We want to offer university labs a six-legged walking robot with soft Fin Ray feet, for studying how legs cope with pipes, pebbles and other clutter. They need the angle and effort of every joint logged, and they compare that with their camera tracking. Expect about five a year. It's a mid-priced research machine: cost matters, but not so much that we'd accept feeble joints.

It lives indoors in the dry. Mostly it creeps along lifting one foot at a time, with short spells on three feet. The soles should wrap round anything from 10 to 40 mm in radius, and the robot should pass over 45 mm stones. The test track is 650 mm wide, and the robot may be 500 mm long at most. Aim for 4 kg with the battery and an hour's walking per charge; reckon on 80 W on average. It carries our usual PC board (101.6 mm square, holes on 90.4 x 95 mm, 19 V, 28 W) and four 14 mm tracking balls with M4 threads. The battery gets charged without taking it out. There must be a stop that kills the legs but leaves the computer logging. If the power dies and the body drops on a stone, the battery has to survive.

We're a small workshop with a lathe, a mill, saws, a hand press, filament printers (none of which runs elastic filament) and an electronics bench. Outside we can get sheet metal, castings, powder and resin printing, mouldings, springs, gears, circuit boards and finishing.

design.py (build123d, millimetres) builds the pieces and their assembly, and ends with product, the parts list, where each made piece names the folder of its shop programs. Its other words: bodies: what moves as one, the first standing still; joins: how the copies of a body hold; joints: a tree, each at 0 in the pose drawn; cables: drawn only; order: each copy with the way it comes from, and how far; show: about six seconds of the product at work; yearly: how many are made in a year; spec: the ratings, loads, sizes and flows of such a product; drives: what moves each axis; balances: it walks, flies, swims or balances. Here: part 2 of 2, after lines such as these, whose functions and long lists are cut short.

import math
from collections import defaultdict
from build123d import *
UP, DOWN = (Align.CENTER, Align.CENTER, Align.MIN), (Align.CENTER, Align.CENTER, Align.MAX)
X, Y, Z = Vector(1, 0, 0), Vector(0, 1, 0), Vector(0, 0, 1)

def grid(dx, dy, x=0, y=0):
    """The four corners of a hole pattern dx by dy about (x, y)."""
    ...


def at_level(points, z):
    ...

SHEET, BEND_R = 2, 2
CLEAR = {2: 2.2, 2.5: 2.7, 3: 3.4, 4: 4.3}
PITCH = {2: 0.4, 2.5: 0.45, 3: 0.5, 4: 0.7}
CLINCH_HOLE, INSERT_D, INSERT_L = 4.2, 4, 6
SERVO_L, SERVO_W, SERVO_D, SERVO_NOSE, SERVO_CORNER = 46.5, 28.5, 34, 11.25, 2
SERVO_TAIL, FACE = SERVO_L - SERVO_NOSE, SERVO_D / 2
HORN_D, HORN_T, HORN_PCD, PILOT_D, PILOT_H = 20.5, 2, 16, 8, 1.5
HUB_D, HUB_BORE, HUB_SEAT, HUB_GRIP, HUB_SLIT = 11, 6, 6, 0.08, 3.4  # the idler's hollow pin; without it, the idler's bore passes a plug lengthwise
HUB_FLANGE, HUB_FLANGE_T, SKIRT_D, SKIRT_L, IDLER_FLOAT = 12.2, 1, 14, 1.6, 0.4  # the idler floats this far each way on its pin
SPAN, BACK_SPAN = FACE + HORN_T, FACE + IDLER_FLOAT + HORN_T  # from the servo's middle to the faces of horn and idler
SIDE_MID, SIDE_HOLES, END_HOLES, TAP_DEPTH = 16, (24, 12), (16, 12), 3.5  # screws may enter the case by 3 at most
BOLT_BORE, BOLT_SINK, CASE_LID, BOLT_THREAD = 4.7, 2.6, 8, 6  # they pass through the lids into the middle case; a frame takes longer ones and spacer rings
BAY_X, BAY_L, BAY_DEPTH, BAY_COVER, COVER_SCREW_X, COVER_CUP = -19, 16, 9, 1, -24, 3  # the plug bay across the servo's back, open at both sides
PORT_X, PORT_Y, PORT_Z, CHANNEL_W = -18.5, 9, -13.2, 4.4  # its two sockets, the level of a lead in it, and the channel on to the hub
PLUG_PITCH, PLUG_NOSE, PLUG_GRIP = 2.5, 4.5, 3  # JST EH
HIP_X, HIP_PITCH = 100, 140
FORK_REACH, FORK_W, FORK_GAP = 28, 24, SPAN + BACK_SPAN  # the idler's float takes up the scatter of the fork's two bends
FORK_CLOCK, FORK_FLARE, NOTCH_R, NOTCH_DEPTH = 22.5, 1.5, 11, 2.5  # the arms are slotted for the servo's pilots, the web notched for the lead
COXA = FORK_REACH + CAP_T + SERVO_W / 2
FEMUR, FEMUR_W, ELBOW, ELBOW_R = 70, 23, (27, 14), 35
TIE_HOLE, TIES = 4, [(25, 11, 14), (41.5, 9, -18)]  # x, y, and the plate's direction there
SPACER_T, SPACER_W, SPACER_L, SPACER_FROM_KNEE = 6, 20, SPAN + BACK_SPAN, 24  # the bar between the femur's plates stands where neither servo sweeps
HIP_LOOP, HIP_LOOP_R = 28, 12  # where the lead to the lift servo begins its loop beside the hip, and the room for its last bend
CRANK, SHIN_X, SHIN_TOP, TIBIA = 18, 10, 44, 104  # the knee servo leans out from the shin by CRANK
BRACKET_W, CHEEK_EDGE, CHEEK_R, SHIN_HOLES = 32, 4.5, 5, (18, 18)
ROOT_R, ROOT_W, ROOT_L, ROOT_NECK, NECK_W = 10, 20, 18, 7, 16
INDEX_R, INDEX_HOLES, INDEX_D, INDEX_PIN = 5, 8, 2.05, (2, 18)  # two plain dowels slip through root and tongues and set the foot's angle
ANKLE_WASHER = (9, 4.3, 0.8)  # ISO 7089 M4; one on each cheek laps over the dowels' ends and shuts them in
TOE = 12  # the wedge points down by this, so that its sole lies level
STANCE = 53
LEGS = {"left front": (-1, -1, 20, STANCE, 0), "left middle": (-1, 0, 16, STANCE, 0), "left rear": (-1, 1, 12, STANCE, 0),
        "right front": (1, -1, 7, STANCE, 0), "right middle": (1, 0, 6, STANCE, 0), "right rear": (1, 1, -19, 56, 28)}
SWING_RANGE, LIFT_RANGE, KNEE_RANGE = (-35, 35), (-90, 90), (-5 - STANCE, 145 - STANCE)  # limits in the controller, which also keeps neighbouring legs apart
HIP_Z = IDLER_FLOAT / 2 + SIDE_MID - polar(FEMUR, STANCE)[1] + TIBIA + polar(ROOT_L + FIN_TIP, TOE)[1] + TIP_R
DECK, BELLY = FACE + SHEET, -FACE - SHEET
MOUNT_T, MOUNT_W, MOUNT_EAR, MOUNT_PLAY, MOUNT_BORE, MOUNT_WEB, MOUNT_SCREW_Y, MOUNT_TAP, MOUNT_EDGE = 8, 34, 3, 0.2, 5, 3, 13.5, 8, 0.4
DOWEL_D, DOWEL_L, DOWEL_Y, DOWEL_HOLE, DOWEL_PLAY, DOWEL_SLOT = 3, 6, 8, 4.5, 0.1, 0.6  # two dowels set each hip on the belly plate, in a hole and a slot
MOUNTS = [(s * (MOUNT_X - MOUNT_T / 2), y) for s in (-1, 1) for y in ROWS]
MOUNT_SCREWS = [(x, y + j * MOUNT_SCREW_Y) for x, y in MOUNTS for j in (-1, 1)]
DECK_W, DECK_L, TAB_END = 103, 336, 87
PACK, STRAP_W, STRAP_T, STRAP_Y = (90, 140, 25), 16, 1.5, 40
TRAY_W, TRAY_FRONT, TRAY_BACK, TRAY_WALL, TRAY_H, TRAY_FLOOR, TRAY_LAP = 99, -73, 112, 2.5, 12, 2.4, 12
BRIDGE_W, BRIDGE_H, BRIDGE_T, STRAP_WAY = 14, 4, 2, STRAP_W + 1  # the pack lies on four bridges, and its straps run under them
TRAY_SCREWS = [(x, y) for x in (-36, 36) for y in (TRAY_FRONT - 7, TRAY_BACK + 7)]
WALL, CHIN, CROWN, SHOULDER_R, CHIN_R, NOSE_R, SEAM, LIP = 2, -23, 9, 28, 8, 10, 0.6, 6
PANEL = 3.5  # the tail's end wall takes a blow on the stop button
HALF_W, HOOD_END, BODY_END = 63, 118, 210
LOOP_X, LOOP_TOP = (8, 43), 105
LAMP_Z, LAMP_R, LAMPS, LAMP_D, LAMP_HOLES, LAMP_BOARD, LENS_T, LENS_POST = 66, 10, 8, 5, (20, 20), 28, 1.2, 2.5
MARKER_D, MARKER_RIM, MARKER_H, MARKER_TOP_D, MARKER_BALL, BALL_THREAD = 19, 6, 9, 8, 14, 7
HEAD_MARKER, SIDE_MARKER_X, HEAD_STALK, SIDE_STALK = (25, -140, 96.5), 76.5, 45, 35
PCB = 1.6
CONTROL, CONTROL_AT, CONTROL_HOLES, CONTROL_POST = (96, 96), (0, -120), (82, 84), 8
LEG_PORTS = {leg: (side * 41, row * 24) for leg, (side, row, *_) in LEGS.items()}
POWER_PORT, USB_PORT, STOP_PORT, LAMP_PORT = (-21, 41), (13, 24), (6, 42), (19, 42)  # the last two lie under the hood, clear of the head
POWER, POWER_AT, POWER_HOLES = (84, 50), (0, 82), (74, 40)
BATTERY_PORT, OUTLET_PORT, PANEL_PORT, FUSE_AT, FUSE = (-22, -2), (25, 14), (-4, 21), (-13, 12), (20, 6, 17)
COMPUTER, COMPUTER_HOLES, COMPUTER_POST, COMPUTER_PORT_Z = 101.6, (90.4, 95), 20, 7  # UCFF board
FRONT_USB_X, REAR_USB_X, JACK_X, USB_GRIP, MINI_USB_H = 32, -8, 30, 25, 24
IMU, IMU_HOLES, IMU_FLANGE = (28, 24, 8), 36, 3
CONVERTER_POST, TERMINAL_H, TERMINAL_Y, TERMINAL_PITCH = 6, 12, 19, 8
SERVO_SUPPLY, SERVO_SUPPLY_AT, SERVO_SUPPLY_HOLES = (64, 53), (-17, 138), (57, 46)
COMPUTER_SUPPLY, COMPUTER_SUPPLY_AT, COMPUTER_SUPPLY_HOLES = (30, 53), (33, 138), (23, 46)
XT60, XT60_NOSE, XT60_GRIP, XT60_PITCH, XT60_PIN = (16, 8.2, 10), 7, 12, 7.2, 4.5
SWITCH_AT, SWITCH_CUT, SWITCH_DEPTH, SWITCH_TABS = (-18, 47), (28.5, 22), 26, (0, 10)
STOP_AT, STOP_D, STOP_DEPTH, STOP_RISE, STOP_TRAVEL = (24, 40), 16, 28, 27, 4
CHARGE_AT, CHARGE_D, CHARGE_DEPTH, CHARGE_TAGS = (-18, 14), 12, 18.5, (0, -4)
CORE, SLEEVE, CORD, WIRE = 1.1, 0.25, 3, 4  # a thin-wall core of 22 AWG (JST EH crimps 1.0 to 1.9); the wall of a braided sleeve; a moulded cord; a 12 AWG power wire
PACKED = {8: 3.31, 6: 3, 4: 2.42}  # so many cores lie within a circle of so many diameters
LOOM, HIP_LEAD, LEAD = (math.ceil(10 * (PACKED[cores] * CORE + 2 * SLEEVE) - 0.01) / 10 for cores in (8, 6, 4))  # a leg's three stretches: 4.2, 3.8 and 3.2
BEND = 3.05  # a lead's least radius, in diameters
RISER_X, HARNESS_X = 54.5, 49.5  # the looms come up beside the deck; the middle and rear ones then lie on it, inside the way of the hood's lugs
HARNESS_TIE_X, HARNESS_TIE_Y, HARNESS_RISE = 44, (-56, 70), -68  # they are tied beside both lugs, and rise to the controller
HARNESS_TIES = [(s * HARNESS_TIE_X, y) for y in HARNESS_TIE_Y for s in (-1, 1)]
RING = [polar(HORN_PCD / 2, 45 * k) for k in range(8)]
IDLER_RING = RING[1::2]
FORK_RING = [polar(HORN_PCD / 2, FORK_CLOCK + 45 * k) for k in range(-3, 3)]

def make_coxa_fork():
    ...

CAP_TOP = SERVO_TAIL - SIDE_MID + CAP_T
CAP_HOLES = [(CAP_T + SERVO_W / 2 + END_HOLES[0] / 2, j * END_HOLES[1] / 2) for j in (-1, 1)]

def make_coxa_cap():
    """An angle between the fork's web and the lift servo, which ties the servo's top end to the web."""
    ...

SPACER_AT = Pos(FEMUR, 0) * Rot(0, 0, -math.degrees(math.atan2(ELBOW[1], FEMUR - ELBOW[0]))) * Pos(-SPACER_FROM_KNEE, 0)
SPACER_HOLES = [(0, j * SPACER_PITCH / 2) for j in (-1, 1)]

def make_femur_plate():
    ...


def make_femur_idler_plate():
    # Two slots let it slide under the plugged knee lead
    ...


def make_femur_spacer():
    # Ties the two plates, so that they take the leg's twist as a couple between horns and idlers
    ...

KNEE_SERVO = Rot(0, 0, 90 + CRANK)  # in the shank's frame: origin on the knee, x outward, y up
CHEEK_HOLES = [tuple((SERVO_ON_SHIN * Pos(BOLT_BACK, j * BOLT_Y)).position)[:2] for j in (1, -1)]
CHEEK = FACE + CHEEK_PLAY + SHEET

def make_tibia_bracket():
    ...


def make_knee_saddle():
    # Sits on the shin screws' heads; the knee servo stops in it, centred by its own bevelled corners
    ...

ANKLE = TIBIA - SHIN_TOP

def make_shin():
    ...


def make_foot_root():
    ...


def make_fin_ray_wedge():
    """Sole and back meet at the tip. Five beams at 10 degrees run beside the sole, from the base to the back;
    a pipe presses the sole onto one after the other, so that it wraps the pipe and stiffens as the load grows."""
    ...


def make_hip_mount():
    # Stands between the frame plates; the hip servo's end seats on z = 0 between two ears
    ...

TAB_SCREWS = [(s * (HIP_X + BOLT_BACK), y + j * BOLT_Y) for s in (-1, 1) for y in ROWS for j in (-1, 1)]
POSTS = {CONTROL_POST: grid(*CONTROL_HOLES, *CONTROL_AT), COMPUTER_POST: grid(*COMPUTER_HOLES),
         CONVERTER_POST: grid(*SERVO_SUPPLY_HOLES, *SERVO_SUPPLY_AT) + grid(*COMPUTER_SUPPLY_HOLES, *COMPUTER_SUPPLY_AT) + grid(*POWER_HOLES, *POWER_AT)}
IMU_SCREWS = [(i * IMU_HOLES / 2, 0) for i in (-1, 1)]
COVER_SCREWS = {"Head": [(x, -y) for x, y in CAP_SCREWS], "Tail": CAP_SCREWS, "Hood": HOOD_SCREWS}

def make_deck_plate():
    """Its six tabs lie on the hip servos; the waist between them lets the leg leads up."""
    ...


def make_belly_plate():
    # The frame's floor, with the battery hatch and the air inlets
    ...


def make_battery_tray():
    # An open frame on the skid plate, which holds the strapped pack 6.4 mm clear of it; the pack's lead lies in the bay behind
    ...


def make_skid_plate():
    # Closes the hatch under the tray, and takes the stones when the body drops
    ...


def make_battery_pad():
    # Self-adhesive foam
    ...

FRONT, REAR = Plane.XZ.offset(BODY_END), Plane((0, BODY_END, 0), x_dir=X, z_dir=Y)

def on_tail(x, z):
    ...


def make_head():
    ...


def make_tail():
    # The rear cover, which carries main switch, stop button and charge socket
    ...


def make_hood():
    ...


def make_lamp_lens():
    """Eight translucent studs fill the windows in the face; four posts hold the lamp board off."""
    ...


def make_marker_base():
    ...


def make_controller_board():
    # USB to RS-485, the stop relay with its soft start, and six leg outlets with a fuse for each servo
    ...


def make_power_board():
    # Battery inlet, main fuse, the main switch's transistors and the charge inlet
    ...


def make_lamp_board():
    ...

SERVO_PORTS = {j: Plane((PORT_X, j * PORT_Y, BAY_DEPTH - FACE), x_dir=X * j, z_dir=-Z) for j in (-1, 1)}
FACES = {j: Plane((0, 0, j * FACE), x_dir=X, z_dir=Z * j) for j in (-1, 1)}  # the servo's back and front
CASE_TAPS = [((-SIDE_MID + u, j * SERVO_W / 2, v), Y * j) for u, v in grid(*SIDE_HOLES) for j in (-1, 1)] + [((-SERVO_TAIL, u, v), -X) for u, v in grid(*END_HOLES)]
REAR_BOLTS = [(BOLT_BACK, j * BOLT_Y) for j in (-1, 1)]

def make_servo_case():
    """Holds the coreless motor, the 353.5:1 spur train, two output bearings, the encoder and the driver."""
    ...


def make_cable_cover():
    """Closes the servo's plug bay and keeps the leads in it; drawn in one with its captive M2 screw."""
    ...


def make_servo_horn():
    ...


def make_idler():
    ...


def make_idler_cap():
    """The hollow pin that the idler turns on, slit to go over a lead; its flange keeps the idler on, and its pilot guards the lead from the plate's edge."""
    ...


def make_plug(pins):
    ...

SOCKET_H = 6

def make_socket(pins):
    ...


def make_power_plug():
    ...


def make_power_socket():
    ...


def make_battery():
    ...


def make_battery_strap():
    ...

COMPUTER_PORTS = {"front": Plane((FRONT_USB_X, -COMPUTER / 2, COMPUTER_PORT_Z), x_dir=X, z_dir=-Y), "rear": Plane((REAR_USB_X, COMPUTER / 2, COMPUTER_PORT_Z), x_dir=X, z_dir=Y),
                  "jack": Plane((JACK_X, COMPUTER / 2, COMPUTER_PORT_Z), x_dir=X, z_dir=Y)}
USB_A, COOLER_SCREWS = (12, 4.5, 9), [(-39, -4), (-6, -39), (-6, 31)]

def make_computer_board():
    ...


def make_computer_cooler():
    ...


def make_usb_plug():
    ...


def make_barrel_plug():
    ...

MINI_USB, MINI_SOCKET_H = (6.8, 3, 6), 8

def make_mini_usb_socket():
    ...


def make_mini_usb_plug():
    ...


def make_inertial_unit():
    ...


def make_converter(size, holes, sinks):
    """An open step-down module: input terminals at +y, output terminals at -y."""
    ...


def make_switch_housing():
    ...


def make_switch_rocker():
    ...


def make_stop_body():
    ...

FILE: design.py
def make_stop_head():
    with BuildPart() as head:
        with Locations((0, 0, STOP_RISE)):
            Cylinder(15, 14, align=DOWN)
            fillet(head.edges().group_by(Axis.Z)[-1], 7)
            fillet(head.edges().group_by(Axis.Z)[0], 1.5)
            Cylinder(6.6, STOP_RISE - STOP_TRAVEL, align=DOWN)
    return head.part


def make_fuse_holder():
    with BuildPart() as holder:
        Box(*FUSE, align=UP)
        with Locations((0, 0, FUSE[2])):
            Box(19, 5, 5, align=UP)  # the blade fuse's grip
    return holder.part


def make_charge_socket():
    with BuildPart() as socket:
        Cylinder(6.9, 2, align=UP)
        chamfer(socket.edges().group_by(Axis.Z)[-1], 0.5)
        Cylinder(CHARGE_D / 2, 14, align=DOWN)
        with Locations((0, 0, 2)):  # for a plug 5.5 x 2.1, which is not the computer's
            Hole(3.15, 10)
        Cylinder(1, 8, align=DOWN)
        with Locations(*[(x, 0, -14) for x in CHARGE_TAGS]):
            Box(0.4, 2.2, CHARGE_DEPTH - 14, align=DOWN)
    return socket.part


def make_marker_ball():
    with BuildPart() as ball:
        Sphere(MARKER_BALL / 2)
        Cylinder(2, BALL_THREAD, align=DOWN, mode=Mode.SUBTRACT)  # M4
    return ball.part


TIE_LEAD = 4  # where the femur's lead lies, from the middle of the plate; it passes between the spacer's screws


def make_cable_tie(edge, lead, d, height):
    """Drawn closed through a plate's hole, and round the plate's edge and the one or two leads that lie on it."""
    side = [(edge, SHEET)] if height < 2 * d else [(lead + d / 2, SHEET), (lead + d / 2, SHEET + height - d / 4)]
    with BuildPart() as tie:
        with BuildSketch() as loop:
            Polygon((1.5, 0), (edge, 0), *side, (lead + d / 3, SHEET + height), (lead - d / 2, SHEET + height), (1.5, SHEET + 0.5), align=None)
            inside = loop.sketch
            offset(amount=0.9)
            add(inside, mode=Mode.SUBTRACT)
        extrude(amount=1.25, both=True)
        with Locations((0.3, SHEET + 2, 0)):
            Box(4, 3.4, 4.4)
    return tie.part


# ---------------------------------------------------------------- standard parts

def make_screw(d, length, head_d, head_h, key, domed=False):
    with BuildPart() as screw:
        Cylinder(head_d / 2, head_h, align=UP)
        if domed:
            fillet(screw.edges().group_by(Axis.Z)[-1], 0.8 * head_h)
        Cylinder(d / 2, length, align=DOWN)
        with BuildSketch(Plane.XY.offset(head_h)):
            RegularPolygon(key / 2, 6, major_radius=False)
        extrude(amount=-0.55 * head_h, mode=Mode.SUBTRACT)
    return screw.part


def make_cap_screw(d, length):
    return make_screw(d, length, *{2: (3.8, 2, 1.5), 2.5: (4.5, 2.5, 2)}[d])


def make_button_screw(d, length):
    return make_screw(d, length, *{2.5: (4.7, 1.4, 1.5), 3: (5.7, 1.65, 2), 4: (7.6, 2.2, 2.5)}[d], domed=True)


def make_nut(d, flats, height):
    with BuildPart() as nut:
        with BuildSketch():
            RegularPolygon(flats / 2, 6, major_radius=False)
            Circle(d / 2, mode=Mode.SUBTRACT)
        extrude(amount=height)
    return nut.part


def make_round(outside, bore, length):
    """Inserts, clinch standoffs and rods; a negative length runs down from z = 0."""
    with BuildPart() as piece:
        with BuildSketch():
            Circle(outside / 2)
            if bore:
                Circle(bore / 2, mode=Mode.SUBTRACT)
        extrude(amount=length)
    return piece.part


def make_dowel(d, length):
    with BuildPart() as dowel:
        Cylinder(d / 2, length, align=UP)
        chamfer(dowel.edges().filter_by(GeomType.CIRCLE), d / 10)
    return dowel.part


def make_clinch_nut():
    with BuildPart() as nut:
        Cylinder(3.15, 1.5, align=UP)
        Cylinder(CLINCH_HOLE / 2, 0.9, align=DOWN)
        Hole(1.5)
    return nut.part


# ---------------------------------------------------------------- where each copy stands, and how it goes in

PLACES, BODIES = defaultdict(list), defaultdict(list, frame=[])
JOINS, JOINTS, DRIVES, CABLES = [], [], [], []
BODY = Pos(0, 0, HIP_Z)


def numbers(vector):
    return [round(v, 4) for v in vector]


def world(frame, point):
    return numbers((frame * Pos(*point)).position)


def heading(frame, way):
    return numbers(((frame * Pos(*way)).position - frame.position).normalized())


def facing(frame, point, way):
    return frame * Location(Plane(point, z_dir=way))


def put(piece, body, *places):
    """Books copies of a piece on a body, and gives their names."""
    first = len(PLACES[piece]) + 1
    PLACES[piece] += places
    names = [f"{piece}-{first + k}" for k in range(len(places))]
    BODIES[body] += names
    return names


def step(names, frame, way, travel=30):
    return {"put": names, "from": heading(frame, way), "travel": travel}


def fit(piece, body, frame, points, way, travel=20):
    """Screws, nuts and inserts that go in straight, all from one side."""
    return step(put(piece, body, *[facing(frame, p, way) for p in points]), frame, way, travel)


def join(names, other, how):
    JOINS.extend([name, other, how] for name in names)


def route(body, frame, *corners, d=LEAD):
    """A cable's points along straight runs, with each corner rounded to over three diameters."""
    corners = [Vector(c) for c in corners]
    ways = [(b - a).normalized() for a, b in zip(corners, corners[1:])]
    points = [(corners[0], ways[0])]
    for corner, before, after in zip(corners[1:], ways, ways[1:]):
        cut = BEND * d * math.tan(math.radians(before.get_angle(after) / 2))
        points += [(corner - before * cut, before), (corner + after * cut, after)]
    points.append((corners[-1], ways[-1]))
    points = [p for p, q in zip(points, points[1:]) if (q[0] - p[0]).length > 0.5] + points[-1:]
    return [[body, world(frame, at), heading(frame, way)] for at, way in points]


def swerve(start, end):
    """Two of a cable's points, and between them the point at which two equal arcs meet."""
    (body, a, before), (_, b, after) = start, end
    chord, mean = (Vector(b) - Vector(a)).normalized(), (Vector(before) + Vector(after)) / 2
    middle = (Vector(a) + Vector(b)) / 2 + (Vector(before) - Vector(after)) * (Vector(b) - Vector(a)).length / 8
    return [start, [body, numbers(middle), numbers((2 * chord - mean).normalized())], end]


def cable(through, colour="black", d=LEAD):
    CABLES.append({"d": d, "finish": f"{colour} rubber", "through": through})


def wire(colour, d, *corners):
    """A lead that stays within the body."""
    cable(route("frame", BODY, *corners, d=d), colour, d)


def over(start, end, height, *between):
    """The corners of a lead that rises from one terminal, crosses at a height and comes down on another."""
    return start, *[(p[0], p[1], height) for p in (start, *between, end)], end


def leg_frames(side, row, swing, lift, splay):
    hip = BODY * Pos(side * HIP_X, row * HIP_PITCH) * Rot(0, 0, 90 - 90 * side)
    coxa = hip * Rot(0, 0, swing)
    fork = coxa * Pos(0, 0, -IDLER_FLOAT / 2)
    shoulder = fork * Pos(COXA, 0, -SIDE_MID) * Rot(90, 0, 0)
    femur = shoulder * Rot(0, 0, lift)
    shank = femur * Pos(FEMUR, 0) * Rot(0, 0, splay - lift)
    shin = shank * Pos(SHIN_X, -SHIN_TOP)
    return {"hip": hip, "coxa": coxa, "fork": fork, "lift servo": shoulder * Rot(0, 0, -90), "femur": femur, "knee": femur * Pos(FEMUR, 0),
            "knee servo": shank * KNEE_SERVO, "shin": shin, "foot": shin * Pos(0, -ANKLE) * Rot(0, 0, -TOE)}


FRAMES = {leg: leg_frames(*pose) for leg, pose in LEGS.items()}
FLIP = Rot(180, 0, 0)


def plug_in(piece, body, at, socket):
    plug = put(piece, body, at)
    join(plug, socket, "press")  # held by its contacts and detents, and pulled by hand
    return step(plug, at, Z, 10)


def servo(joint, on, moves, case_body, case_at, output_at, limits, drawn, framed, ports):
    """One servo, its joint and its drive. On the faces that are framed, spacer rings take the place of the rear case bolts; ports are the sockets that take a plug.
    Gives the steps that make it ready, and those that plug it in and close its back."""
    output_body, back = moves if case_body == on else on, case_at * Location(FACES[-1])
    unit = put("Servo case", case_body, case_at) + put("Servo horn", output_body, output_at * Pos(0, 0, FACE))
    ready = [{"put": unit}] + [fit("Spacer ring" if j in framed else "Case bolt", case_body, case_at, at_level(REAR_BOLTS, j * (FACE - BOLT_SINK)), Z * j) for j in FACES]
    closed = [*[plug_in("Bus plug", case_body, case_at * Location(SERVO_PORTS[j]), unit[0]) for j in ports], step(put("Cable cover", case_body, back * Pos(COVER_SCREW_X, 0)), back, Z),
              step(put("Idler", output_body, output_at * FLIP * Pos(0, 0, FACE + IDLER_FLOAT)), back, Z), step(put("Idler cap", case_body, back), back, Z)]
    join(closed[-1]["put"], unit[0], "press")  # as sold, the cap hooks into the case
    JOINTS.append({"name": joint, "type": "hinge", "on": on, "moves": moves, "at": numbers(case_at.position), "axis": heading(case_at, Z), "range": [v - drawn for v in limits]})
    DRIVES.append({"joint": joint, "by": unit, "rated": 0.95, "peak": 4.7, "speed": 340, "brake": False})  # rated: a fifth of stall; speed: unloaded
    return ready, closed


def horn_screws(body, frame, points):
    return fit("Horn screw, thread lock", body, frame, at_level(points, SPAN + SHEET), Z, 8)


def idler_screws(body, frame, points):
    return fit("Horn screw, thread lock", body, frame, at_level(points, -BACK_SPAN - SHEET), -Z, 8)


def build_tibia(leg, knee_servo):
    """Books shin, bracket and foot, and gives their steps of assembly with the knee servo."""
    at, tibia = FRAMES[leg], f"{leg} tibia"
    shin = put("Blue shin" if LEGS[leg][1] == 0 else "Shin", tibia, at["shin"])
    inserts = fit("Insert", tibia, at["shin"], [(x, 0, z) for x, z in grid(*SHIN_HOLES)], Y)
    root, wedge = put("Red foot root" if leg == "right rear" else "Foot root", tibia, at["foot"]), put("Fin Ray wedge", tibia, at["foot"] * Pos(ROOT_L, 0))
    pins = put("Index pin", tibia, *[at["foot"] * Pos(0, j * INDEX_R, -INDEX_PIN[1] / 2) for j in (-1, 1)])
    washers, seat = [fit("Ankle washer", tibia, at["foot"], [(0, 0, j * ROOT_W / 2)], Z * j) for j in (1, -1)], ROOT_W / 2 + ANKLE_WASHER[2]
    join(inserts["put"], shin[0], "press")  # knurled, and set with heat
    join(wedge, root[0], "glue")  # polyurethane adhesive on both keys and the root's face; the wedge bends round what it steps on, and is drawn unloaded
    return [
        {"put": shin}, inserts, step(put("Tibia bracket", tibia, at["shin"]), at["shin"], Y),
        fit("Frame screw, nylon patch", tibia, at["shin"], [(x, SHEET, z) for x, z in grid(*SHIN_HOLES)], Y), step(put("Knee saddle", tibia, at["shin"]), at["shin"], Y),
        {"group": f"{leg} knee servo", "steps": knee_servo}, step([f"@{leg} knee servo"], at["knee servo"], X),
        *[fit("Case screw, thread lock", tibia, at["shin"], at_level(CHEEK_HOLES, j * CHEEK), Z * j) for j in (-1, 1)],
        {"group": f"{leg} foot", "steps": [{"put": root}, step(wedge, at["foot"], Z)]}, step([f"@{leg} foot"], at["shin"], -Y),
        step(pins, at["foot"], Z, 25), washers[0], fit("Ankle bolt, nylon patch", tibia, at["foot"], [(0, 0, seat)], Z, 30), washers[1], fit("Ankle nut", tibia, at["foot"], [(0, 0, -seat)], -Z)]


def lay_leg_leads(leg):
    at, coxa, femur, tibia = FRAMES[leg], f"{leg} coxa", f"{leg} femur", f"{leg} tibia"
    near, far, hub_x, hub_z = (PORT_X, -PORT_Y, PORT_Z), (PORT_X, PORT_Y, PORT_Z), (HUB_BORE - LEAD) / 2 - 0.3, PORT_Z - BEND * LEAD
    # in the hip's bay, the four supply cores of lift and knee pass uncut under both plugs
    cable(route("frame", at["hip"], near, far), d=round(PACKED[4] * CORE, 1))
    # hip to lift servo: from the hip's second plug, in a loop beside the fork with slack for the whole swing, to the lift servo's far plug
    entry = route(coxa, at["lift servo"], (PORT_X, -SERVO_W / 2 - HIP_LOOP_R, PORT_Z - HIP_LOOP_R), (PORT_X, -SERVO_W / 2 - HIP_LOOP_R, PORT_Z), far, d=HIP_LEAD)
    out, back = (Vector(p) for p in (world(at["hip"], (PORT_X, HIP_LOOP, PORT_Z)), entry[0][1]))
    aside = Vector(heading(at["hip"], Y))
    crown = (out + back) / 2 + aside * (back - out).length / 2
    cable([*route("frame", at["hip"], far, (PORT_X, HIP_LOOP, PORT_Z)), ["frame", numbers(crown), numbers((back - out).normalized())], *entry], d=HIP_LEAD)
    # lift servo to knee: the knee's two supply cores join the data pair of the near plug, and run along the channel, out of one hollow idler, under two ties, and into the other
    inside = [(PORT_X, -BEND * LEAD, PORT_Z), (PORT_X, 0, PORT_Z), (hub_x, 0, PORT_Z), (hub_x, 0, hub_z)]
    lying = [Pos(x, y, -BACK_SPAN - SHEET - LEAD / 2) * Rot(0, 0, a) * Pos(0, TIE_LEAD) for x, y, a in TIES]
    crests = []
    for case, tie, way in ((at["lift servo"], lying[0], 1), (at["knee servo"], lying[1], -1)):
        hub = (at["femur"].inverse() * case * Pos(hub_x, 0, hub_z)).position
        toward = Vector(tie.position.X - hub.X, tie.position.Y - hub.Y).normalized()
        crests.append([femur, world(at["femur"], hub + (toward - Z) * BEND * LEAD), heading(at["femur"], toward * way)])
    tied = [[femur, world(at["femur"] * tie, (0, 0, 0)), heading(at["femur"] * tie, X)] for tie in lying]
    cable([*route(coxa, at["lift servo"], *inside), *swerve(crests[0], tied[0]), *swerve(tied[1], crests[1]), *route(tibia, at["knee servo"], *inside[::-1])])


def build_leg(leg):
    """Books one leg, and gives its steps of assembly. Its loom is made up beforehand: the knee's plug goes lengthwise through both loose idlers, and the slit caps go over the lead."""
    side, row, swing, lift, splay = LEGS[leg]
    at, coxa, femur, tibia = FRAMES[leg], f"{leg} coxa", f"{leg} femur", f"{leg} tibia"
    hip_servo, hip_back = servo(f"{leg} swing", "frame", coxa, "frame", at["hip"], at["coxa"] * Rot(0, 0, FORK_CLOCK), SWING_RANGE, swing, [1], [-1, 1])
    lift_servo, lift_back = servo(f"{leg} lift", coxa, femur, coxa, at["lift servo"], at["femur"], LIFT_RANGE, lift, [], [-1, 1])
    knee_servo, knee_back = servo(f"{leg} knee", femur, tibia, tibia, at["knee servo"], at["knee"], KNEE_RANGE, splay - lift, [-1, 1], [-1])
    cap_at, mount_at = at["fork"] * Pos(FORK_REACH, 0), at["hip"] * Location(Plane((-SERVO_TAIL, 0, 0), x_dir=Y, z_dir=X))
    mount = put("Hip mount", "frame", mount_at)
    dowels = fit("Hip dowel", "frame", mount_at, [(j * DOWEL_Y, DOWEL_L + BELLY, -MOUNT_T / 2) for j in (-1, 1)], -Y)
    ties = put("Cable tie", femur, *[at["femur"] * Pos(x, y, -BACK_SPAN) * Rot(0, 0, a) * Location(Plane((0, 0, 0), x_dir=Y, z_dir=-X)) for x, y, a in TIES])
    idler_plate = put("Femur idler plate", femur, at["femur"] * Pos(0, 0, -BACK_SPAN - SHEET))
    spacer_at = at["femur"] * SPACER_AT * Pos(0, 0, SPAN - SPACER_L / 2)
    spacer_screws = {j: fit("Spacer screw, thread lock", femur, spacer_at, at_level(SPACER_HOLES, j * (SPACER_L / 2 + SHEET)), Z * j, 12) for j in (1, -1)}
    join(dowels["put"], mount[0], "press")
    join(ties, idler_plate[0], "tie")
    lay_leg_leads(leg)
    return {"group": leg, "steps": [
        *lift_servo, step(put("Coxa cap", coxa, cap_at), cap_at, Z - X),
        fit("Top screw, thread lock", coxa, cap_at, at_level(CAP_HOLES, CAP_TOP), Z),
        step(put("Coxa fork", coxa, at["fork"]), at["fork"], -X),
        fit("Web screw, thread lock", coxa, at["fork"], [(FORK_REACH - SHEET, y, z) for z, y in grid(*SIDE_HOLES)], -X),
        {"group": f"{leg} hip servo", "steps": hip_servo + hip_back}, step([f"@{leg} hip servo"], at["coxa"], -X, 50),
        horn_screws(coxa, at["coxa"], FORK_RING), idler_screws(coxa, at["coxa"], [FORK_RING[k] for k in (0, 2, 3, 5)]),
        step(mount, mount_at, -Z), fit("Web screw, thread lock", "frame", mount_at, at_level(grid(*END_HOLES), -MOUNT_WEB), -Z), dowels,
        step(put("Femur plate", femur, at["femur"] * Pos(0, 0, SPAN)), at["femur"], Z), horn_screws(femur, at["femur"], RING),
        step(put("Femur spacer", femur, spacer_at), spacer_at, -Z), spacer_screws[1],
        {"group": tibia, "steps": build_tibia(leg, knee_servo)}, step([f"@{tibia}"], at["femur"], -Z, 60), horn_screws(femur, at["knee"], RING),
        *lift_back, *knee_back,
        {"put": idler_plate, "path": [numbers(Vector(heading(at["femur"], way)) * far) for way, far in ((-Z, SHEET + 0.5), (Y, 30))]},
        idler_screws(femur, at["femur"], IDLER_RING), idler_screws(femur, at["knee"], IDLER_RING), spacer_screws[-1], {"put": ties, "in_place": "tied"}]}


def board_level(post):
    return FACE + post


def screwed_down(points, post):
    return fit("Board screw, nylon patch", "frame", BODY, at_level(points, board_level(post) + PCB), Z)


def socket_on(board, socket, plug, at, height):
    """A socket soldered to a board, and the step that plugs its lead in."""
    name = put(socket, "frame", at)
    join(name, board, "solder")
    return name, plug_in(plug, "frame", at * Pos(0, 0, height), name[0])


def cover_group(name):
    """A cover with its inserts; gives its first steps and its screws."""
    cover = put(name, "frame", BODY)
    inserts = fit("Insert", "frame", BODY, at_level(COVER_SCREWS[name], -FACE), -Z)
    join(inserts["put"], cover[0], "press")  # knurled, and set with heat
    return [{"put": cover}, inserts], fit("Frame screw, nylon patch", "frame", BODY, at_level(COVER_SCREWS[name], BELLY), -Z)


def markers(on, points, stalk, length):
    """Tracking markers, each on a stalk and a base."""
    steps = [fit("Marker base", "frame", BODY, points, Z), fit(stalk, "frame", BODY * Pos(0, 0, length), points, Z), fit("Marker ball", "frame", BODY * Pos(0, 0, length), points, Z)]
    join(steps[0]["put"], on, "glue")  # a pad of double-sided tape
    return steps


def build_frame():
    belly, deck = put("Belly plate", "frame", BODY * Pos(0, 0, BELLY)), put("Deck plate", "frame", BODY * Pos(0, 0, FACE))
    tray_nuts = fit("Clinch nut", "frame", BODY, at_level(TRAY_SCREWS, -FACE), Z)
    deck_nuts = fit("Clinch nut", "frame", BODY, at_level(IMU_SCREWS, FACE), -Z)
    posts = [name for post, points in POSTS.items() for name in put(f"Standoff {post}", "frame", *[BODY * Pos(*p) for p in at_level(points, FACE)])]
    join(tray_nuts["put"], belly[0], "press")
    join(deck_nuts["put"] + posts, deck[0], "press")
    steps = [{"put": belly}, tray_nuts]
    for leg, (x, y) in zip(LEGS, MOUNTS):  # each leg is screwed fast while it is still held on its dowels
        steps += [build_leg(leg), step([f"@{leg}"], BODY, Z, 120), fit("Frame screw, nylon patch", "frame", BODY, [(x, y + j * MOUNT_SCREW_Y, BELLY) for j in (-1, 1)], -Z)]
    return steps + [
        {"group": "deck", "steps": [{"put": deck}, deck_nuts, step(posts, BODY, -Z)]}, step(["@deck"], BODY, Z, 80),
        fit("Frame screw, nylon patch", "frame", BODY, at_level(MOUNT_SCREWS, DECK), Z), fit("Case screw, thread lock", "frame", BODY, at_level(TAB_SCREWS, DECK), Z)]


CONTROL_TOP = Pos(*CONTROL_AT, board_level(CONTROL_POST) + PCB)
COMPUTER_AT = Pos(0, 0, board_level(COMPUTER_POST))
POWER_TOP = Pos(*POWER_AT, board_level(CONVERTER_POST) + PCB)
LAMP_AT = Location(FRONT) * Pos(0, LAMP_Z)
LAMP_BACK = WALL + LENS_T + LENS_POST + PCB


def build_electrics():
    """Gives its steps, and the steps that plug in head, tail and battery later."""
    top, power_top = BODY * CONTROL_TOP, BODY * POWER_TOP
    board, power = put("Controller board", "frame", top * Pos(0, 0, -PCB)), put("Power board", "frame", power_top * Pos(0, 0, -PCB))
    sockets = {leg: socket_on(board[0], "Leg socket", "Leg plug", top * Pos(*p) * Rot(0, 0, 90), SOCKET_H) for leg, p in LEG_PORTS.items()}
    sockets |= {"stop": socket_on(board[0], "Stop socket", "Stop plug", top * Pos(*STOP_PORT), SOCKET_H), "lamp": socket_on(board[0], "Signal socket", "Signal plug", top * Pos(*LAMP_PORT), SOCKET_H),
                "inlet": socket_on(board[0], "Power socket", "Power plug", top * Pos(*POWER_PORT), XT60[2]), "usb": socket_on(board[0], "USB socket", "Mini USB plug", top * Pos(*USB_PORT), MINI_SOCKET_H)}
    outlet, outlet_plug = socket_on(power[0], "Power socket", "Power plug", power_top * Pos(*OUTLET_PORT), XT60[2])
    panel, panel_plug = socket_on(power[0], "Panel socket", "Bus plug", power_top * Pos(*PANEL_PORT), SOCKET_H)
    battery, battery_plug = socket_on(power[0], "Power socket", "Power plug", power_top * Pos(*BATTERY_PORT, -PCB) * FLIP, XT60[2])
    fuse = put("Fuse holder", "frame", power_top * Pos(*FUSE_AT))
    join(fuse, power[0], "solder")
    computer = put("Computer board", "frame", BODY * COMPUTER_AT) + put("Computer cooler", "frame", BODY * COMPUTER_AT * Pos(0, 0, PCB))
    ties = put("Harness tie", "frame", *[BODY * Location(Plane((x, y, FACE), x_dir=X * x, z_dir=-Y * x)) for x, y in HARNESS_TIES])
    join(ties, "Deck plate-1", "tie")
    level = board_level(CONVERTER_POST)
    return [
        step(put("Inertial unit", "frame", BODY * Pos(0, 0, DECK)), BODY, Z), fit("Board screw, nylon patch", "frame", BODY, at_level(IMU_SCREWS, DECK + IMU_FLANGE), Z),  # they end inside their nuts
        step(put("Servo converter", "frame", BODY * Pos(*SERVO_SUPPLY_AT, level)) + put("Computer converter", "frame", BODY * Pos(*COMPUTER_SUPPLY_AT, level)), BODY, Z),
        {"group": "power", "steps": [{"put": power}, step(outlet + panel + fuse, BODY, Z), step(battery, BODY, -Z)]}, step(["@power"], BODY, Z),
        screwed_down(POSTS[CONVERTER_POST], CONVERTER_POST),
        {"group": "controller", "steps": [{"put": board}, step([name[0] for name, _ in sockets.values()], BODY, Z)]}, step(["@controller"], BODY, Z),
        screwed_down(POSTS[CONTROL_POST], CONTROL_POST), step(computer, BODY, Z), screwed_down(POSTS[COMPUTER_POST], COMPUTER_POST),
        fit("Cooler screw", "frame", BODY * COMPUTER_AT, at_level(COOLER_SCREWS, PCB + SHEET), Z),
        outlet_plug, *[sockets[name][1] for name in (*LEGS, "inlet", "usb")],
        *[plug_in("Barrel plug" if name == "jack" else "USB plug", "frame", BODY * COMPUTER_AT * Location(port), computer[0]) for name, port in COMPUTER_PORTS.items()],
        {"put": ties, "in_place": "tied"}], {"head": [sockets["lamp"][1]], "tail": [sockets["stop"][1], panel_plug], "battery": [battery_plug]}

def build_covers(plugs):
    """Head and tail are wired on the bench. They go on with their leads hanging free, and are plugged in under the open hood."""
    (head, head_screws), (tail, tail_screws), (hood, hood_screws) = map(cover_group, ("Head", "Tail", "Hood"))
    lamp = BODY * LAMP_AT
    board = put("Lamp board", "frame", lamp * Pos(0, 0, -LAMP_BACK))
    socket, plug = socket_on(board[0], "Signal socket", "Signal plug", lamp * Pos(0, 0, -LAMP_BACK) * FLIP, SOCKET_H)
    x, y, z = HEAD_MARKER
    head += [step(put("Lamp lens", "frame", lamp * Pos(0, 0, -WALL)), BODY, Y), {"group": "lamp", "steps": [{"put": board}, step(socket, BODY, Y)]}, step(["@lamp"], BODY, Y),
             fit("Lamp screw", "frame", lamp, at_level(grid(*LAMP_HOLES), 0), Z), fit("Lamp nut, thread lock", "frame", lamp, at_level(grid(*LAMP_HOLES), -LAMP_BACK), -Z), plug,
             *markers("Head-1", [(-x, y, z), (x, y, z)], "Long stalk", HEAD_STALK)]
    switch_at, stop_at, charge_at = (BODY * on_tail(*p) for p in (SWITCH_AT, STOP_AT, CHARGE_AT))
    switch = put("Main switch", "frame", switch_at) + put("Main switch rocker", "rocker", switch_at * Pos(0, 0, 1.1) * Rot(0, 8, 0))
    stop = put("Stop button", "frame", stop_at) + put("Stop button head", "stop head", stop_at)
    join(switch[:1], "Tail-1", "snap")
    JOINTS.append({"name": "main switch", "type": "hinge", "on": "frame", "moves": "rocker", "at": world(switch_at, (0, 0, 1.1)), "axis": heading(switch_at, -Y), "range": [0, 16], "holds_by": switch})
    JOINTS.append({"name": "stop button", "type": "slide", "on": "frame", "moves": "stop head", "at": world(stop_at, (0, 0, STOP_RISE)), "axis": heading(stop_at, -Z), "range": [0, STOP_TRAVEL], "holds_by": stop})  # a twist releases it
    tail += [step(switch, BODY, Y, 40), step(stop, BODY, Y, 40), step(put("Stop button nut", "frame", stop_at * Pos(0, 0, -PANEL) * FLIP), BODY, -Y),
             step(put("Charge socket", "frame", charge_at), BODY, Y, 40), step(put("Charge socket nut", "frame", charge_at * Pos(0, 0, -PANEL) * FLIP), BODY, -Y)]
    steps = []
    for name, group, screws in (("head", head, head_screws), ("tail", tail, tail_screws), ("hood", hood, hood_screws)):
        steps += [{"group": name, "steps": group}, step([f"@{name}"], BODY, Z, 140), screws, *plugs.get(name, [])]
    return steps + markers("Deck plate-1", [(s * SIDE_MARKER_X, 0, DECK) for s in (-1, 1)], "Short stalk", SIDE_STALK)


def build_battery(plugs):
    """The pack is plugged in through the open hatch while its tray lies below on its long lead; it stays in for charging."""
    floor = BODY * Pos(0, 0, BELLY)
    bed = floor * Pos(0, 0, BRIDGE_H)
    tray, pack = put("Battery tray", "frame", floor), put("Battery", "frame", bed)
    straps = put("Battery strap", "frame", bed * Pos(0, -STRAP_Y), bed * Pos(0, STRAP_Y))
    skid, pad = put("Skid plate", "frame", floor * Pos(0, 0, -TRAY_FLOOR - SHEET)), put("Battery pad", "frame", bed * Pos(0, 0, PACK[2]))
    for other in tray + pack:
        join(straps, other, "tie")  # closed by hook and loop
    join(pad, pack[0], "glue")
    return [{"group": "battery", "steps": [{"put": skid}, step(tray, BODY, Z), step(pack, BODY, Z), {"put": straps, "in_place": "threaded"}, step(pad, BODY, Z)]},
            *plugs["battery"], step(["@battery"], BODY, -Z, 45), fit("Frame screw, nylon patch", "frame", floor, at_level(TRAY_SCREWS, -TRAY_FLOOR - SHEET), -Z)]


def lay_cables():
    # The body's wiring
    def control(port, height, dx=0):
        return world(CONTROL_TOP, (port[0] + dx, port[1], height))

    def power(port, height, dx=0):
        return world(POWER_TOP, (port[0] + dx, port[1], height))

    def terminal(at, end, pole, dy=0):
        return at[0] + pole * TERMINAL_PITCH / 2, at[1] + end * TERMINAL_Y + dy, board_level(CONVERTER_POST) + TERMINAL_H

    def from_tail(at, depth, dx, turn, height):
        x, y = at[0] + dx, BODY_END - depth
        return (x, y, at[1]), (x, y - turn, at[1]), (x, y - turn, height)

    plugged, mated, aside, crossing, stacked = SOCKET_H + PLUG_GRIP, XT60[2] + XT60_GRIP, 26, 52, LOOM + 0.2
    for leg, (side, row, *_) in LEGS.items():  # hip servo to controller
        x, y, riser, lane, end = side * (HIP_X + PORT_X), row * HIP_PITCH - side * aside, side * RISER_X, side * HARNESS_X, control(LEG_PORTS[leg], plugged)
        lying, rise, height = DECK + (row + 0.5) * stacked, HARNESS_RISE + (row - 1) * stacked, crossing + (row > 0) * stacked
        if row < 0:
            way = [(riser, y, height)]
        else:  # the rear loom lies on the middle one
            turn = min(y, HIP_PITCH - aside) - 12  # it comes in over the deck's edge ahead of the converters
            way = [(riser, y + 6, lying), (riser, turn, lying), (lane, turn - 14, lying), (lane, rise, lying), (lane, rise, height)]
            way += [] if row else [(lane, rise - aside, height)]
        wire("black", LOOM, (x, row * HIP_PITCH - side * PORT_Y, PORT_Z), (x, y, PORT_Z), (riser, y, PORT_Z), *way, (*end[:2], height), end)
    for pole, colour in ((1, "red"), (-1, "black")):
        end, low, bay = power(BATTERY_PORT, -PCB - mated, pole * XT60_PITCH / 2), BELLY + 5 + 2.3 * pole, TRAY_BACK - 7
        wire(colour, WIRE, (-36, PACK[1] / 2, low + 7.5), (-36, bay, low + 7.5), (40, bay, low), (40, end[1], low), (*end[:2], low), end)  # the pack's service loop
        wire(colour, WIRE, *over(power(OUTLET_PORT, mated, pole * XT60_PITCH / 2), terminal(SERVO_SUPPLY_AT, 1, pole, -WIRE / 2), 62))
        wire(colour, WIRE, *over(terminal(SERVO_SUPPLY_AT, 1, pole, WIRE / 2), terminal(COMPUTER_SUPPLY_AT, 1, -pole, WIRE / 2), 52 - 2.5 * pole))
        lane = -40 + 2.5 * pole
        wire(colour, WIRE, *over(terminal(SERVO_SUPPLY_AT, -1, pole), control(POWER_PORT, mated, pole * XT60_PITCH / 2), 68, (lane, 60), (lane, -45)))
    level, reach = COMPUTER_AT.position.Z + COMPUTER_PORT_Z, COMPUTER / 2 + USB_GRIP
    out, loop_y, turn = terminal(COMPUTER_SUPPLY_AT, -1, 0), HOOD_END - LIP / 2 - 0.5, reach + 10
    wire("black", CORD, out, (*out[:2], 50), (LOOP_X[1], loop_y, 68), (LOOP_X[1], loop_y, LOOP_TOP - 6), (LOOP_X[0] + 17, loop_y, LOOP_TOP + 1), (LOOP_X[0], loop_y, LOOP_TOP - 2),
         (LOOP_X[0], loop_y, 70), (JACK_X, turn, 70), (JACK_X, turn, level), (JACK_X, reach, level))
    usb, imu_x = control(USB_PORT, MINI_USB_H), REAR_USB_X + 19
    wire("grey", CORD, (FRONT_USB_X, -reach, level), (FRONT_USB_X, -turn, level), (FRONT_USB_X, -turn, 64), (*usb[:2], 64), usb)
    wire("grey", CORD, (REAR_USB_X, reach, level), (REAR_USB_X, turn, level), (imu_x, turn, level), (imu_x, reach - 4, level), (imu_x, 44, DECK + 4), (imu_x, IMU[1] / 2, DECK + 4))
    tags = [(CHARGE_AT, CHARGE_DEPTH, dx, 18, colour) for dx, colour in zip(CHARGE_TAGS[::-1], ("black", "red"))] + [(SWITCH_AT, SWITCH_DEPTH, dx, 6, "blue") for dx in SWITCH_TABS]
    for k, (*tag, colour) in enumerate(tags):  # charge socket and main switch to the panel plug
        end = power(PANEL_PORT, plugged, (k - 1.5) * PLUG_PITCH)
        wire(colour, CORE, *from_tail(*tag, 72 + 3 * (k // 2)), (*end[:2], 72 + 3 * (k // 2)), end)
    for j, colour in ((1, "red"), (-1, "black")):
        end = control(STOP_PORT, plugged, j * PLUG_PITCH)
        wire("yellow", CORE, *from_tail(STOP_AT, STOP_DEPTH, j * PLUG_PITCH, 11, 78), (j * PLUG_PITCH, HOOD_END, 78), (*end[:2], 78), end)
        lamp, end = world(LAMP_AT, (j * PLUG_PITCH / 2, 0, -LAMP_BACK - plugged)), control(LAMP_PORT, plugged, j * PLUG_PITCH / 2)
        wire(colour, CORE, lamp, (lamp[0], lamp[1] + 12, lamp[2]), (*end[:2], 70), end)


def walk():
    """The wave gait: the legs swing forward one by one, rear to front, while the other five push back."""
    turn, stride, raised, reached = ["right rear", "right middle", "right front", "left rear", "left middle", "left front"], 18, 18, 26  # a lifted foot's root clears 52 mm
    moves = []
    for tick in range(1, 2 * len(turn) + 1):
        move = {}
        for k, leg in enumerate(turn):
            side, _, swing, lift, splay = LEGS[leg]
            phase = (tick - 2 * k - 2) % 12  # 0: just set down, 10: about to lift, 11: in the air
            forward, up, out = (0, raised, reached) if phase == 11 else (stride * (1 - phase / 5), 0, 0)
            move |= {f"{leg} swing": round(-side * forward - swing, 1), f"{leg} lift": STANCE + up - lift, f"{leg} knee": lift - splay - STANCE + out}
        moves.append({"move": move, "seconds": 0.5})
    return moves


FRAME_STEPS = build_frame()
ELECTRIC_STEPS, LATE_PLUGS = build_electrics()
ORDER = FRAME_STEPS + ELECTRIC_STEPS + build_covers(LATE_PLUGS) + build_battery(LATE_PLUGS)
lay_cables()


def copies(piece, shape):
    return [place * shape for place in PLACES[piece]]


if __name__ == "__main__":
    shin, root = make_shin(), make_foot_root()
    assembly = Compound(children=[
        *copies("Belly plate", make_belly_plate()),  # Belly plate
        *copies("Deck plate", make_deck_plate()),  # Deck plate
        *copies("Hip mount", make_hip_mount()),  # Hip mount
        *copies("Head", make_head()),  # Head
        *copies("Hood", make_hood()),  # Hood
        *copies("Tail", make_tail()),  # Tail
        *copies("Battery tray", make_battery_tray()),  # Battery tray
        *copies("Skid plate", make_skid_plate()),  # Skid plate
        *copies("Battery pad", make_battery_pad()),  # Battery pad
        *copies("Coxa fork", make_coxa_fork()),  # Coxa fork
        *copies("Coxa cap", make_coxa_cap()),  # Coxa cap
        *copies("Femur plate", make_femur_plate()),  # Femur plate
        *copies("Femur idler plate", make_femur_idler_plate()),  # Femur idler plate
        *copies("Femur spacer", make_femur_spacer()),  # Femur spacer
        *copies("Tibia bracket", make_tibia_bracket()),  # Tibia bracket
        *copies("Knee saddle", make_knee_saddle()),  # Knee saddle
        *copies("Shin", shin),  # Shin
        *copies("Blue shin", shin),  # Blue shin
        *copies("Foot root", root),  # Foot root
        *copies("Red foot root", root),  # Red foot root
        *copies("Fin Ray wedge", make_fin_ray_wedge()),  # Fin Ray wedge
        *copies("Marker base", make_marker_base()),  # Marker base
        *copies("Lamp lens", make_lamp_lens()),  # Lamp lens
        *copies("Lamp board", make_lamp_board()),  # Lamp board
        *copies("Controller board", make_controller_board()),  # Controller board
        *copies("Power board", make_power_board()),  # Power board
        *copies("Servo case", make_servo_case()),  # Servo case
        *copies("Servo horn", make_servo_horn()),  # Servo horn
        *copies("Idler", make_idler()),  # Idler
        *copies("Idler cap", make_idler_cap()),  # Idler cap
        *copies("Cable cover", make_cable_cover()),  # Cable cover
        *copies("Spacer ring", make_round(BOLT_BORE - 0.1, CLEAR[2.5], BOLT_SINK)),  # Spacer ring
        *copies("Battery", make_battery()),  # Battery
        *copies("Battery strap", make_battery_strap()),  # Battery strap
        *copies("Computer board", make_computer_board()),  # Computer board
        *copies("Computer cooler", make_computer_cooler()),  # Computer cooler
        *copies("Inertial unit", make_inertial_unit()),  # Inertial unit
        *copies("Servo converter", make_converter(SERVO_SUPPLY, SERVO_SUPPLY_HOLES, (-23, 23))),  # Servo converter
        *copies("Computer converter", make_converter(COMPUTER_SUPPLY, COMPUTER_SUPPLY_HOLES, ())),  # Computer converter
        *copies("Main switch", make_switch_housing()),  # Main switch
        *copies("Main switch rocker", make_switch_rocker()),  # Main switch rocker
        *copies("Stop button", make_stop_body()),  # Stop button
        *copies("Stop button head", make_stop_head()),  # Stop button head
        *copies("Stop button nut", make_nut(STOP_D, 19, 4)),  # Stop button nut
        *copies("Fuse holder", make_fuse_holder()),  # Fuse holder
        *copies("Charge socket", make_charge_socket()),  # Charge socket
        *copies("Charge socket nut", make_nut(CHARGE_D, 15, 3)),  # Charge socket nut
        *copies("Power socket", make_power_socket()),  # Power socket
        *copies("Power plug", make_power_plug()),  # Power plug
        *copies("Leg socket", make_socket(8)),  # Leg socket
        *copies("Leg plug", make_plug(8)),  # Leg plug
        *copies("Panel socket", make_socket(4)),  # Panel socket
        *copies("Bus plug", make_plug(4)),  # Bus plug
        *copies("Stop socket", make_socket(3)),  # Stop socket
        *copies("Stop plug", make_plug(3)),  # Stop plug
        *copies("Signal socket", make_socket(2)),  # Signal socket
        *copies("Signal plug", make_plug(2)),  # Signal plug
        *copies("USB socket", make_mini_usb_socket()),  # USB socket
        *copies("Mini USB plug", make_mini_usb_plug()),  # Mini USB plug
        *copies("USB plug", make_usb_plug()),  # USB plug
        *copies("Barrel plug", make_barrel_plug()),  # Barrel plug
        *copies("Cable tie", make_cable_tie(FEMUR_W / 2, TIE_LEAD, LEAD, LEAD + 0.2)),  # Cable tie
        *copies("Harness tie", make_cable_tie(DECK_W / 2 - HARNESS_TIE_X, HARNESS_X - HARNESS_TIE_X, LOOM, 2 * LOOM + 0.5)),  # Harness tie
        *copies("Marker ball", make_marker_ball()),  # Marker ball
        *copies("Long stalk", make_round(4, 0, -HEAD_STALK)),  # Long stalk
        *copies("Short stalk", make_round(4, 0, -SIDE_STALK)),  # Short stalk
        *copies("Horn screw, thread lock", make_cap_screw(2, 4)),  # Horn screw, thread lock
        *copies("Case screw, thread lock", make_button_screw(2.5, 14)),  # Case screw, thread lock
        *copies("Case bolt", make_cap_screw(2.5, 10)),  # Case bolt
        *copies("Top screw, thread lock", make_button_screw(2.5, 4)),  # Top screw, thread lock
        *copies("Cooler screw", make_cap_screw(2, 4)),  # Cooler screw
        *copies("Web screw, thread lock", make_cap_screw(2.5, 6)),  # Web screw, thread lock
        *copies("Frame screw, nylon patch", make_button_screw(3, 8)),  # Frame screw, nylon patch
        *copies("Spacer screw, thread lock", make_button_screw(3, 8)),  # Spacer screw, thread lock
        *copies("Board screw, nylon patch", make_button_screw(3, 6)),  # Board screw, nylon patch
        *copies("Lamp screw", make_cap_screw(2, 10)),  # Lamp screw
        *copies("Lamp nut, thread lock", make_nut(2, 4, 1.6)),  # Lamp nut, thread lock
        *copies("Ankle bolt, nylon patch", make_button_screw(4, 25)),  # Ankle bolt, nylon patch
        *copies("Ankle nut", make_nut(4, 7, 2)),  # Ankle nut
        *copies("Ankle washer", make_round(*ANKLE_WASHER)),  # Ankle washer
        *copies("Index pin", make_dowel(*INDEX_PIN)),  # Index pin
        *copies("Hip dowel", make_dowel(DOWEL_D, DOWEL_L)),  # Hip dowel
        *copies("Insert", make_round(INSERT_D, 3, -INSERT_L)),  # Insert
        *copies("Clinch nut", make_clinch_nut()),  # Clinch nut
        *copies("Standoff 6", make_round(CLINCH_HOLE, 3, CONVERTER_POST)),  # Standoff 6
        *copies("Standoff 8", make_round(CLINCH_HOLE, 3, CONTROL_POST)),  # Standoff 8
        *copies("Standoff 20", make_round(CLINCH_HOLE, 3, COMPUTER_POST)),  # Standoff 20
    ])


def thread(d, start, way, length, male=False, pitch=None):
    return {"male": male, "d": d, "pitch": pitch or PITCH[d], "from": numbers(Vector(start)), "to": numbers(Vector(start) + way * length)}


def made(folder, material, finish):
    return {"folder": folder, "material": material, "finish": finish}


def unit(name, material, finish, grams, **more):
    return {"bought": name, "material": material, "finish": finish, "grams": grams, **more}


SERVO = "smart servo Dynamixel XM430-W350-R, 14.8 V 2.7 A, 4.7 N m, gearbox 353.5:1, absolute encoder, RS-485"
PC = "mini PC board NUC, 19 V 28 W, with fan, memory, disk and Wi-Fi"
SWITCH = "main rocker switch, snap-in, 1-pole, 24 V DC 20 A"
STOP = "latching mushroom stop button for a 16 mm hole, 1 NC, 24 V 3 A"
RING_THREADS = [thread(2, (x, y, HORN_T), -Z, HORN_T) for x, y in RING]
CASE_THREADS = ([thread(2.5, at, -way, TAP_DEPTH) for at, way in CASE_TAPS] + [thread(2, (COVER_SCREW_X, 0, COVER_CUP - FACE), Z, 5)]
                + [thread(2.5, (*at, j * (FACE - CASE_LID)), -Z * j, BOLT_THREAD) for at in REAR_BOLTS for j in FACES])
SHEET_METAL, GREY, BLACK, GREEN = "aluminium 5052-H32", "#a5a29a anodised aluminium", "#1c1c1e anodised aluminium", "#8bc034 plastic"

product = {
    "name": "Hexapod walking robot with Fin Ray feet",
    "yearly": 5,
    "pieces": {
        "Belly plate": made("belly_plate", SHEET_METAL, "aluminium"),
        "Deck plate": made("deck_plate", SHEET_METAL, "aluminium"),
        "Hip mount": made("hip_mount", "aluminium 6061-T6", BLACK),
        "Head": made("head", "PA12", GREEN),
        "Hood": made("hood", "PA12", "white plastic"),
        "Tail": made("tail", "PA12", GREEN),
        "Battery tray": made("battery_tray", "PETG", "black plastic"),
        "Skid plate": made("skid_plate", SHEET_METAL, "aluminium"),
        "Battery pad": made("battery_pad", "foam", "black foam"),
        "Coxa fork": made("coxa_fork", SHEET_METAL, GREY),
        "Coxa cap": made("coxa_cap", SHEET_METAL, GREY),
        "Femur plate": made("femur_plate", SHEET_METAL, GREY),
        "Femur idler plate": made("femur_idler_plate", SHEET_METAL, GREY),
        "Femur spacer": made("femur_spacer", "aluminium 6061-T6", BLACK),
        "Tibia bracket": made("tibia_bracket", SHEET_METAL, GREY),
        "Knee saddle": made("knee_saddle", "PETG", "black plastic"),
        "Shin": made("shin", "PLA", "#d8421a plastic"),
        "Blue shin": made("shin", "PLA", "#2c2a78 plastic"),
        "Foot root": made("foot_root", "PLA", "#47358f plastic"),
        "Red foot root": made("foot_root", "PLA", "#b92e18 plastic"),
        "Fin Ray wedge": made("fin_ray_wedge", "rubber", "black rubber"),  # urethane rubber of Shore 95A, pressed in a hand mould, as no printer here takes TPU
        "Marker base": made("marker_base", "aluminium 6061-T6", BLACK),
        "Lamp lens": made("lamp_lens", "PA12", "#f2f2e2 plastic"),
        "Lamp board": made("lamp_board", "FR4", "white"),
        "Controller board": made("controller_board", "FR4", "green"),
        "Power board": made("power_board", "FR4", "green"),
        "Servo case": unit(SERVO, "aluminium", "#1e1e22 paint", 78, threads=CASE_THREADS),
        "Servo horn": unit(SERVO, "aluminium", "aluminium", 4, threads=RING_THREADS),
        "Idler": unit("idler disc HN12-I101, plain bearing", "aluminium", "aluminium", 1.5, threads=RING_THREADS),
        "Idler cap": unit("hollow idler cap DC12", "acetal", "black plastic", 0.3),
        "Cable cover": unit("cable cover of the X430 case, with its screw", "ABS", "#1e1e22 plastic", 0.6, threads=[thread(2, (0, 0, -COVER_CUP), -Z, 4, True)]),
        "Spacer ring": unit("spacer ring for the X430 case, 4.6 x 2.7 x 2.6", "aluminium", BLACK, 0.08),
        "Battery": unit("lithium polymer battery pack 6S 22.2 V 4.5 Ah, with balancing protection board for 60 A, low-cell alarm and thermistor", "lithium polymer", "#27508c plastic", 640),
        "Battery strap": unit("hook-and-loop strap 16 x 300", "webbing", "black fabric", 4, flexible=True),
        "Computer board": unit(PC, "FR4", "#1f5e3a plastic", 140, threads=[thread(2, at, -Z, PCB) for at in at_level(COOLER_SCREWS, PCB)]),
        "Computer cooler": unit(PC, "aluminium", "black plastic", 65),
        "Inertial unit": unit("inertial sensor, 9 axes, USB 5 V 0.3 W", "ABS", "dark grey plastic", 10),
        "Servo converter": unit("step-down converter module 22.2 V to 14.8 V, 30 A lasting, 50 A for 10 s", "aluminium", "aluminium", 130),
        "Computer converter": unit("step-down converter module 22.2 V to 19 V 4 A", "FR4", "#27508c plastic", 22),
        "Main switch": unit(SWITCH, "pa66", "black plastic", 9.4),
        "Main switch rocker": unit(SWITCH, "pa66", "black plastic", 3.1),
        "Stop button": unit(STOP, "pa6", "black plastic", 10, threads=[thread(STOP_D, (0, 0, -0.5), -Z, 9, True, 1)]),
        "Stop button head": unit(STOP, "pa6", "red plastic", 6),
        "Stop button nut": unit("panel nut M16 x 1", "pa6", "grey plastic", 1.5, threads=[thread(STOP_D, (0, 0, 0), Z, 4, pitch=1)]),
        "Fuse holder": unit("board fuse holder with ATO blade fuse 35 A, 32 V DC, breaking 1000 A", "pa66", "black plastic", 5),
        "Charge socket": unit("DC barrel socket, panel 5.5 x 2.1, M12, 30 V 5 A", "pa66", "black plastic", 2.6, threads=[thread(CHARGE_D, (0, 0, -0.5), -Z, 13.5, True, 1)]),
        "Charge socket nut": unit("panel nut M12 x 1", "pa6", "black plastic", 0.6, threads=[thread(CHARGE_D, (0, 0, 0), Z, 3, pitch=1)]),
        "Power socket": unit("board connector XT60H-M, 35 A lasting, 60 A peak", "pa6", "yellow plastic", 3.5),
        "Power plug": unit("plug XT60H-F, 35 A lasting, 60 A peak", "pa6", "yellow plastic", 3.5),
        "Leg socket": unit("board connector JST B8B-EH-A, 8 pins", "pa66", "white plastic", 0.6),
        "Leg plug": unit("plug JST EHR-8, 8 pins", "pa66", "white plastic", 0.6),
        "Panel socket": unit("board connector JST B4B-EH-A, 4 pins", "pa66", "white plastic", 0.3),
        "Stop socket": unit("board connector JST B3B-EH-A, 3 pins", "pa66", "white plastic", 0.25),
        "Stop plug": unit("plug JST EHR-3, 3 pins", "pa66", "white plastic", 0.25),
        "Bus plug": unit("plug JST EHR-4, 4 pins", "pa66", "white plastic", 0.3),
        "Signal socket": unit("board connector JST B2B-EH-A, 2 pins", "pa66", "white plastic", 0.2),
        "Signal plug": unit("plug JST EHR-2, 2 pins", "pa66", "white plastic", 0.2),
        "USB socket": unit("board connector USB mini-B, upright", "brass", "nickel", 1),
        "Mini USB plug": unit("USB mini-B plug, moulded on its lead", "pvc", "black plastic", 3),
        "USB plug": unit("USB-A plug, moulded on its lead", "pvc", "black plastic", 6),
        "Barrel plug": unit("DC plug 5.5 x 2.5, moulded on its lead", "pvc", "black plastic", 5),
        "Cable tie": unit("cable tie 2.5 x 100, nylon, 80 N", "pa66", "black plastic", 0.2, flexible=True),
        "Harness tie": unit("cable tie 2.5 x 75, nylon, 80 N", "pa66", "black plastic", 0.2, flexible=True),
        "Marker ball": unit("reflective tracking marker 14 mm, M4", "ABS", "#8e8e8c plastic", 1.5, threads=[thread(4, (0, 0, 0), -Z, BALL_THREAD - 0.5)]),
        "Long stalk": {"bought": f"ROD M4x{HEAD_STALK}", "finish": "blackened steel"},
        "Short stalk": {"bought": f"ROD M4x{SIDE_STALK}", "finish": "blackened steel"},
        "Horn screw, thread lock": {"bought": "ISO4762 M2x4", "finish": "zinc steel"},
        "Case screw, thread lock": {"bought": "ISO7380 M2.5x14", "finish": "zinc steel"},
        "Case bolt": {"bought": "ISO4762 M2.5x10", "finish": "blackened steel"},
        "Top screw, thread lock": {"bought": "ISO7380 M2.5x4", "finish": "zinc steel"},
        "Cooler screw": {"bought": "ISO4762 M2x4", "finish": "zinc steel"},
        "Web screw, thread lock": {"bought": "ISO4762 M2.5x6", "finish": "zinc steel"},
        "Frame screw, nylon patch": {"bought": "ISO7380 M3x8"},
        "Spacer screw, thread lock": {"bought": "ISO7380 M3x8", "finish": "zinc steel"},
        "Board screw, nylon patch": {"bought": "ISO7380 M3x6"},
        "Lamp screw": {"bought": "ISO4762 M2x10", "finish": "blackened steel"},
        "Lamp nut, thread lock": {"bought": "ISO4032 M2"},
        "Ankle bolt, nylon patch": {"bought": "ISO7380 M4x25", "finish": "zinc steel"},
        "Ankle nut": {"bought": "ISO4035 M4"},
        "Ankle washer": {"bought": "ISO7089 M4"},
        "Index pin": {"bought": f"ISO2338 {INDEX_PIN[0]}x{INDEX_PIN[1]}"},
        "Hip dowel": {"bought": f"ISO2338 {DOWEL_D}x{DOWEL_L}"},
        "Insert": {"bought": f"INSERT M3x{INSERT_L}"},
        "Clinch nut": {"bought": "CLINCH M3"},
        **{f"Standoff {post}": {"bought": f"STANDOFF M3x{post}"} for post in POSTS},
    },
    "bodies": dict(BODIES),
    "joins": JOINS,
    "joints": JOINTS,
    "drives": DRIVES,
    "balances": True,
    # Battery rail, 22.2 V, 25 A lasting, 40 A peak: pack -> XT60 -> 35 A blade fuse beside it on the power board -> four switching transistors -> XT60 -> both converters, on 12 AWG.
    # Main switch: through the blue pair and the panel plug it turns those transistors on, slowly, so that nothing sparks.
    # Charge inlet, 25.2 V 2 A: socket in the tail -> panel plug -> diode and 3 A fuse -> pack, whose own board balances the cells. The socket's pin is dead.
    # Servo rail, 14.8 V, 30 A lasting, 50 A for 10 s: servo converter -> XT60 -> stop relay, 70 A DC -> soft-start transistors -> eighteen 3 A fuses -> six leg outlets.
    #   All 18 drives take 10 A at rated torque and 48.6 A at peak, which their overload cut-outs end within seconds.
    #   Each leg is one loom: every servo has its own fuse, supply core and ground core, so no 3 A contact carries more than one servo's 2.7 A.
    #   Eight cores run to the swing servo, six on to the lift servo, four on to the knee, each stretch in a braided sleeve. Every contact takes one core, and nothing is spliced:
    #   a servo's first plug takes its own supply and the RS-485 pair; the pair goes on from its second socket, by a plug whose supply ways stay empty; later servos' supply cores pass uncut.
    #   Driver, encoder and bus watchdog are in each servo. There are no brakes.
    # Stop button: its closed contact feeds the relay's coil and the transistors' gate through the yellow pair; pressed, it opens both and leaves the computer on.
    #   The relay closes before the transistors let current through, and opens after them: they are off within 0.2 ms. The computer reads its contact back over USB.
    # Lamp ring, 14.8 V 25 mA: on the servo rail through the thin red and black pair, lit while the drives are live.
    # Computer rail, 19 V 4 A: computer converter -> barrel plug; the computer feeds its own fan.
    # USB, 5 V 0.5 A: computer -> controller board (bus data), and computer -> inertial unit, through the grey leads.
    "cables": CABLES,
    "order": ORDER,
    "show": walk(),
    "spec": {"grams": 4000, "volts": 22.2, "watts": 80, "run_hours": 1},
}
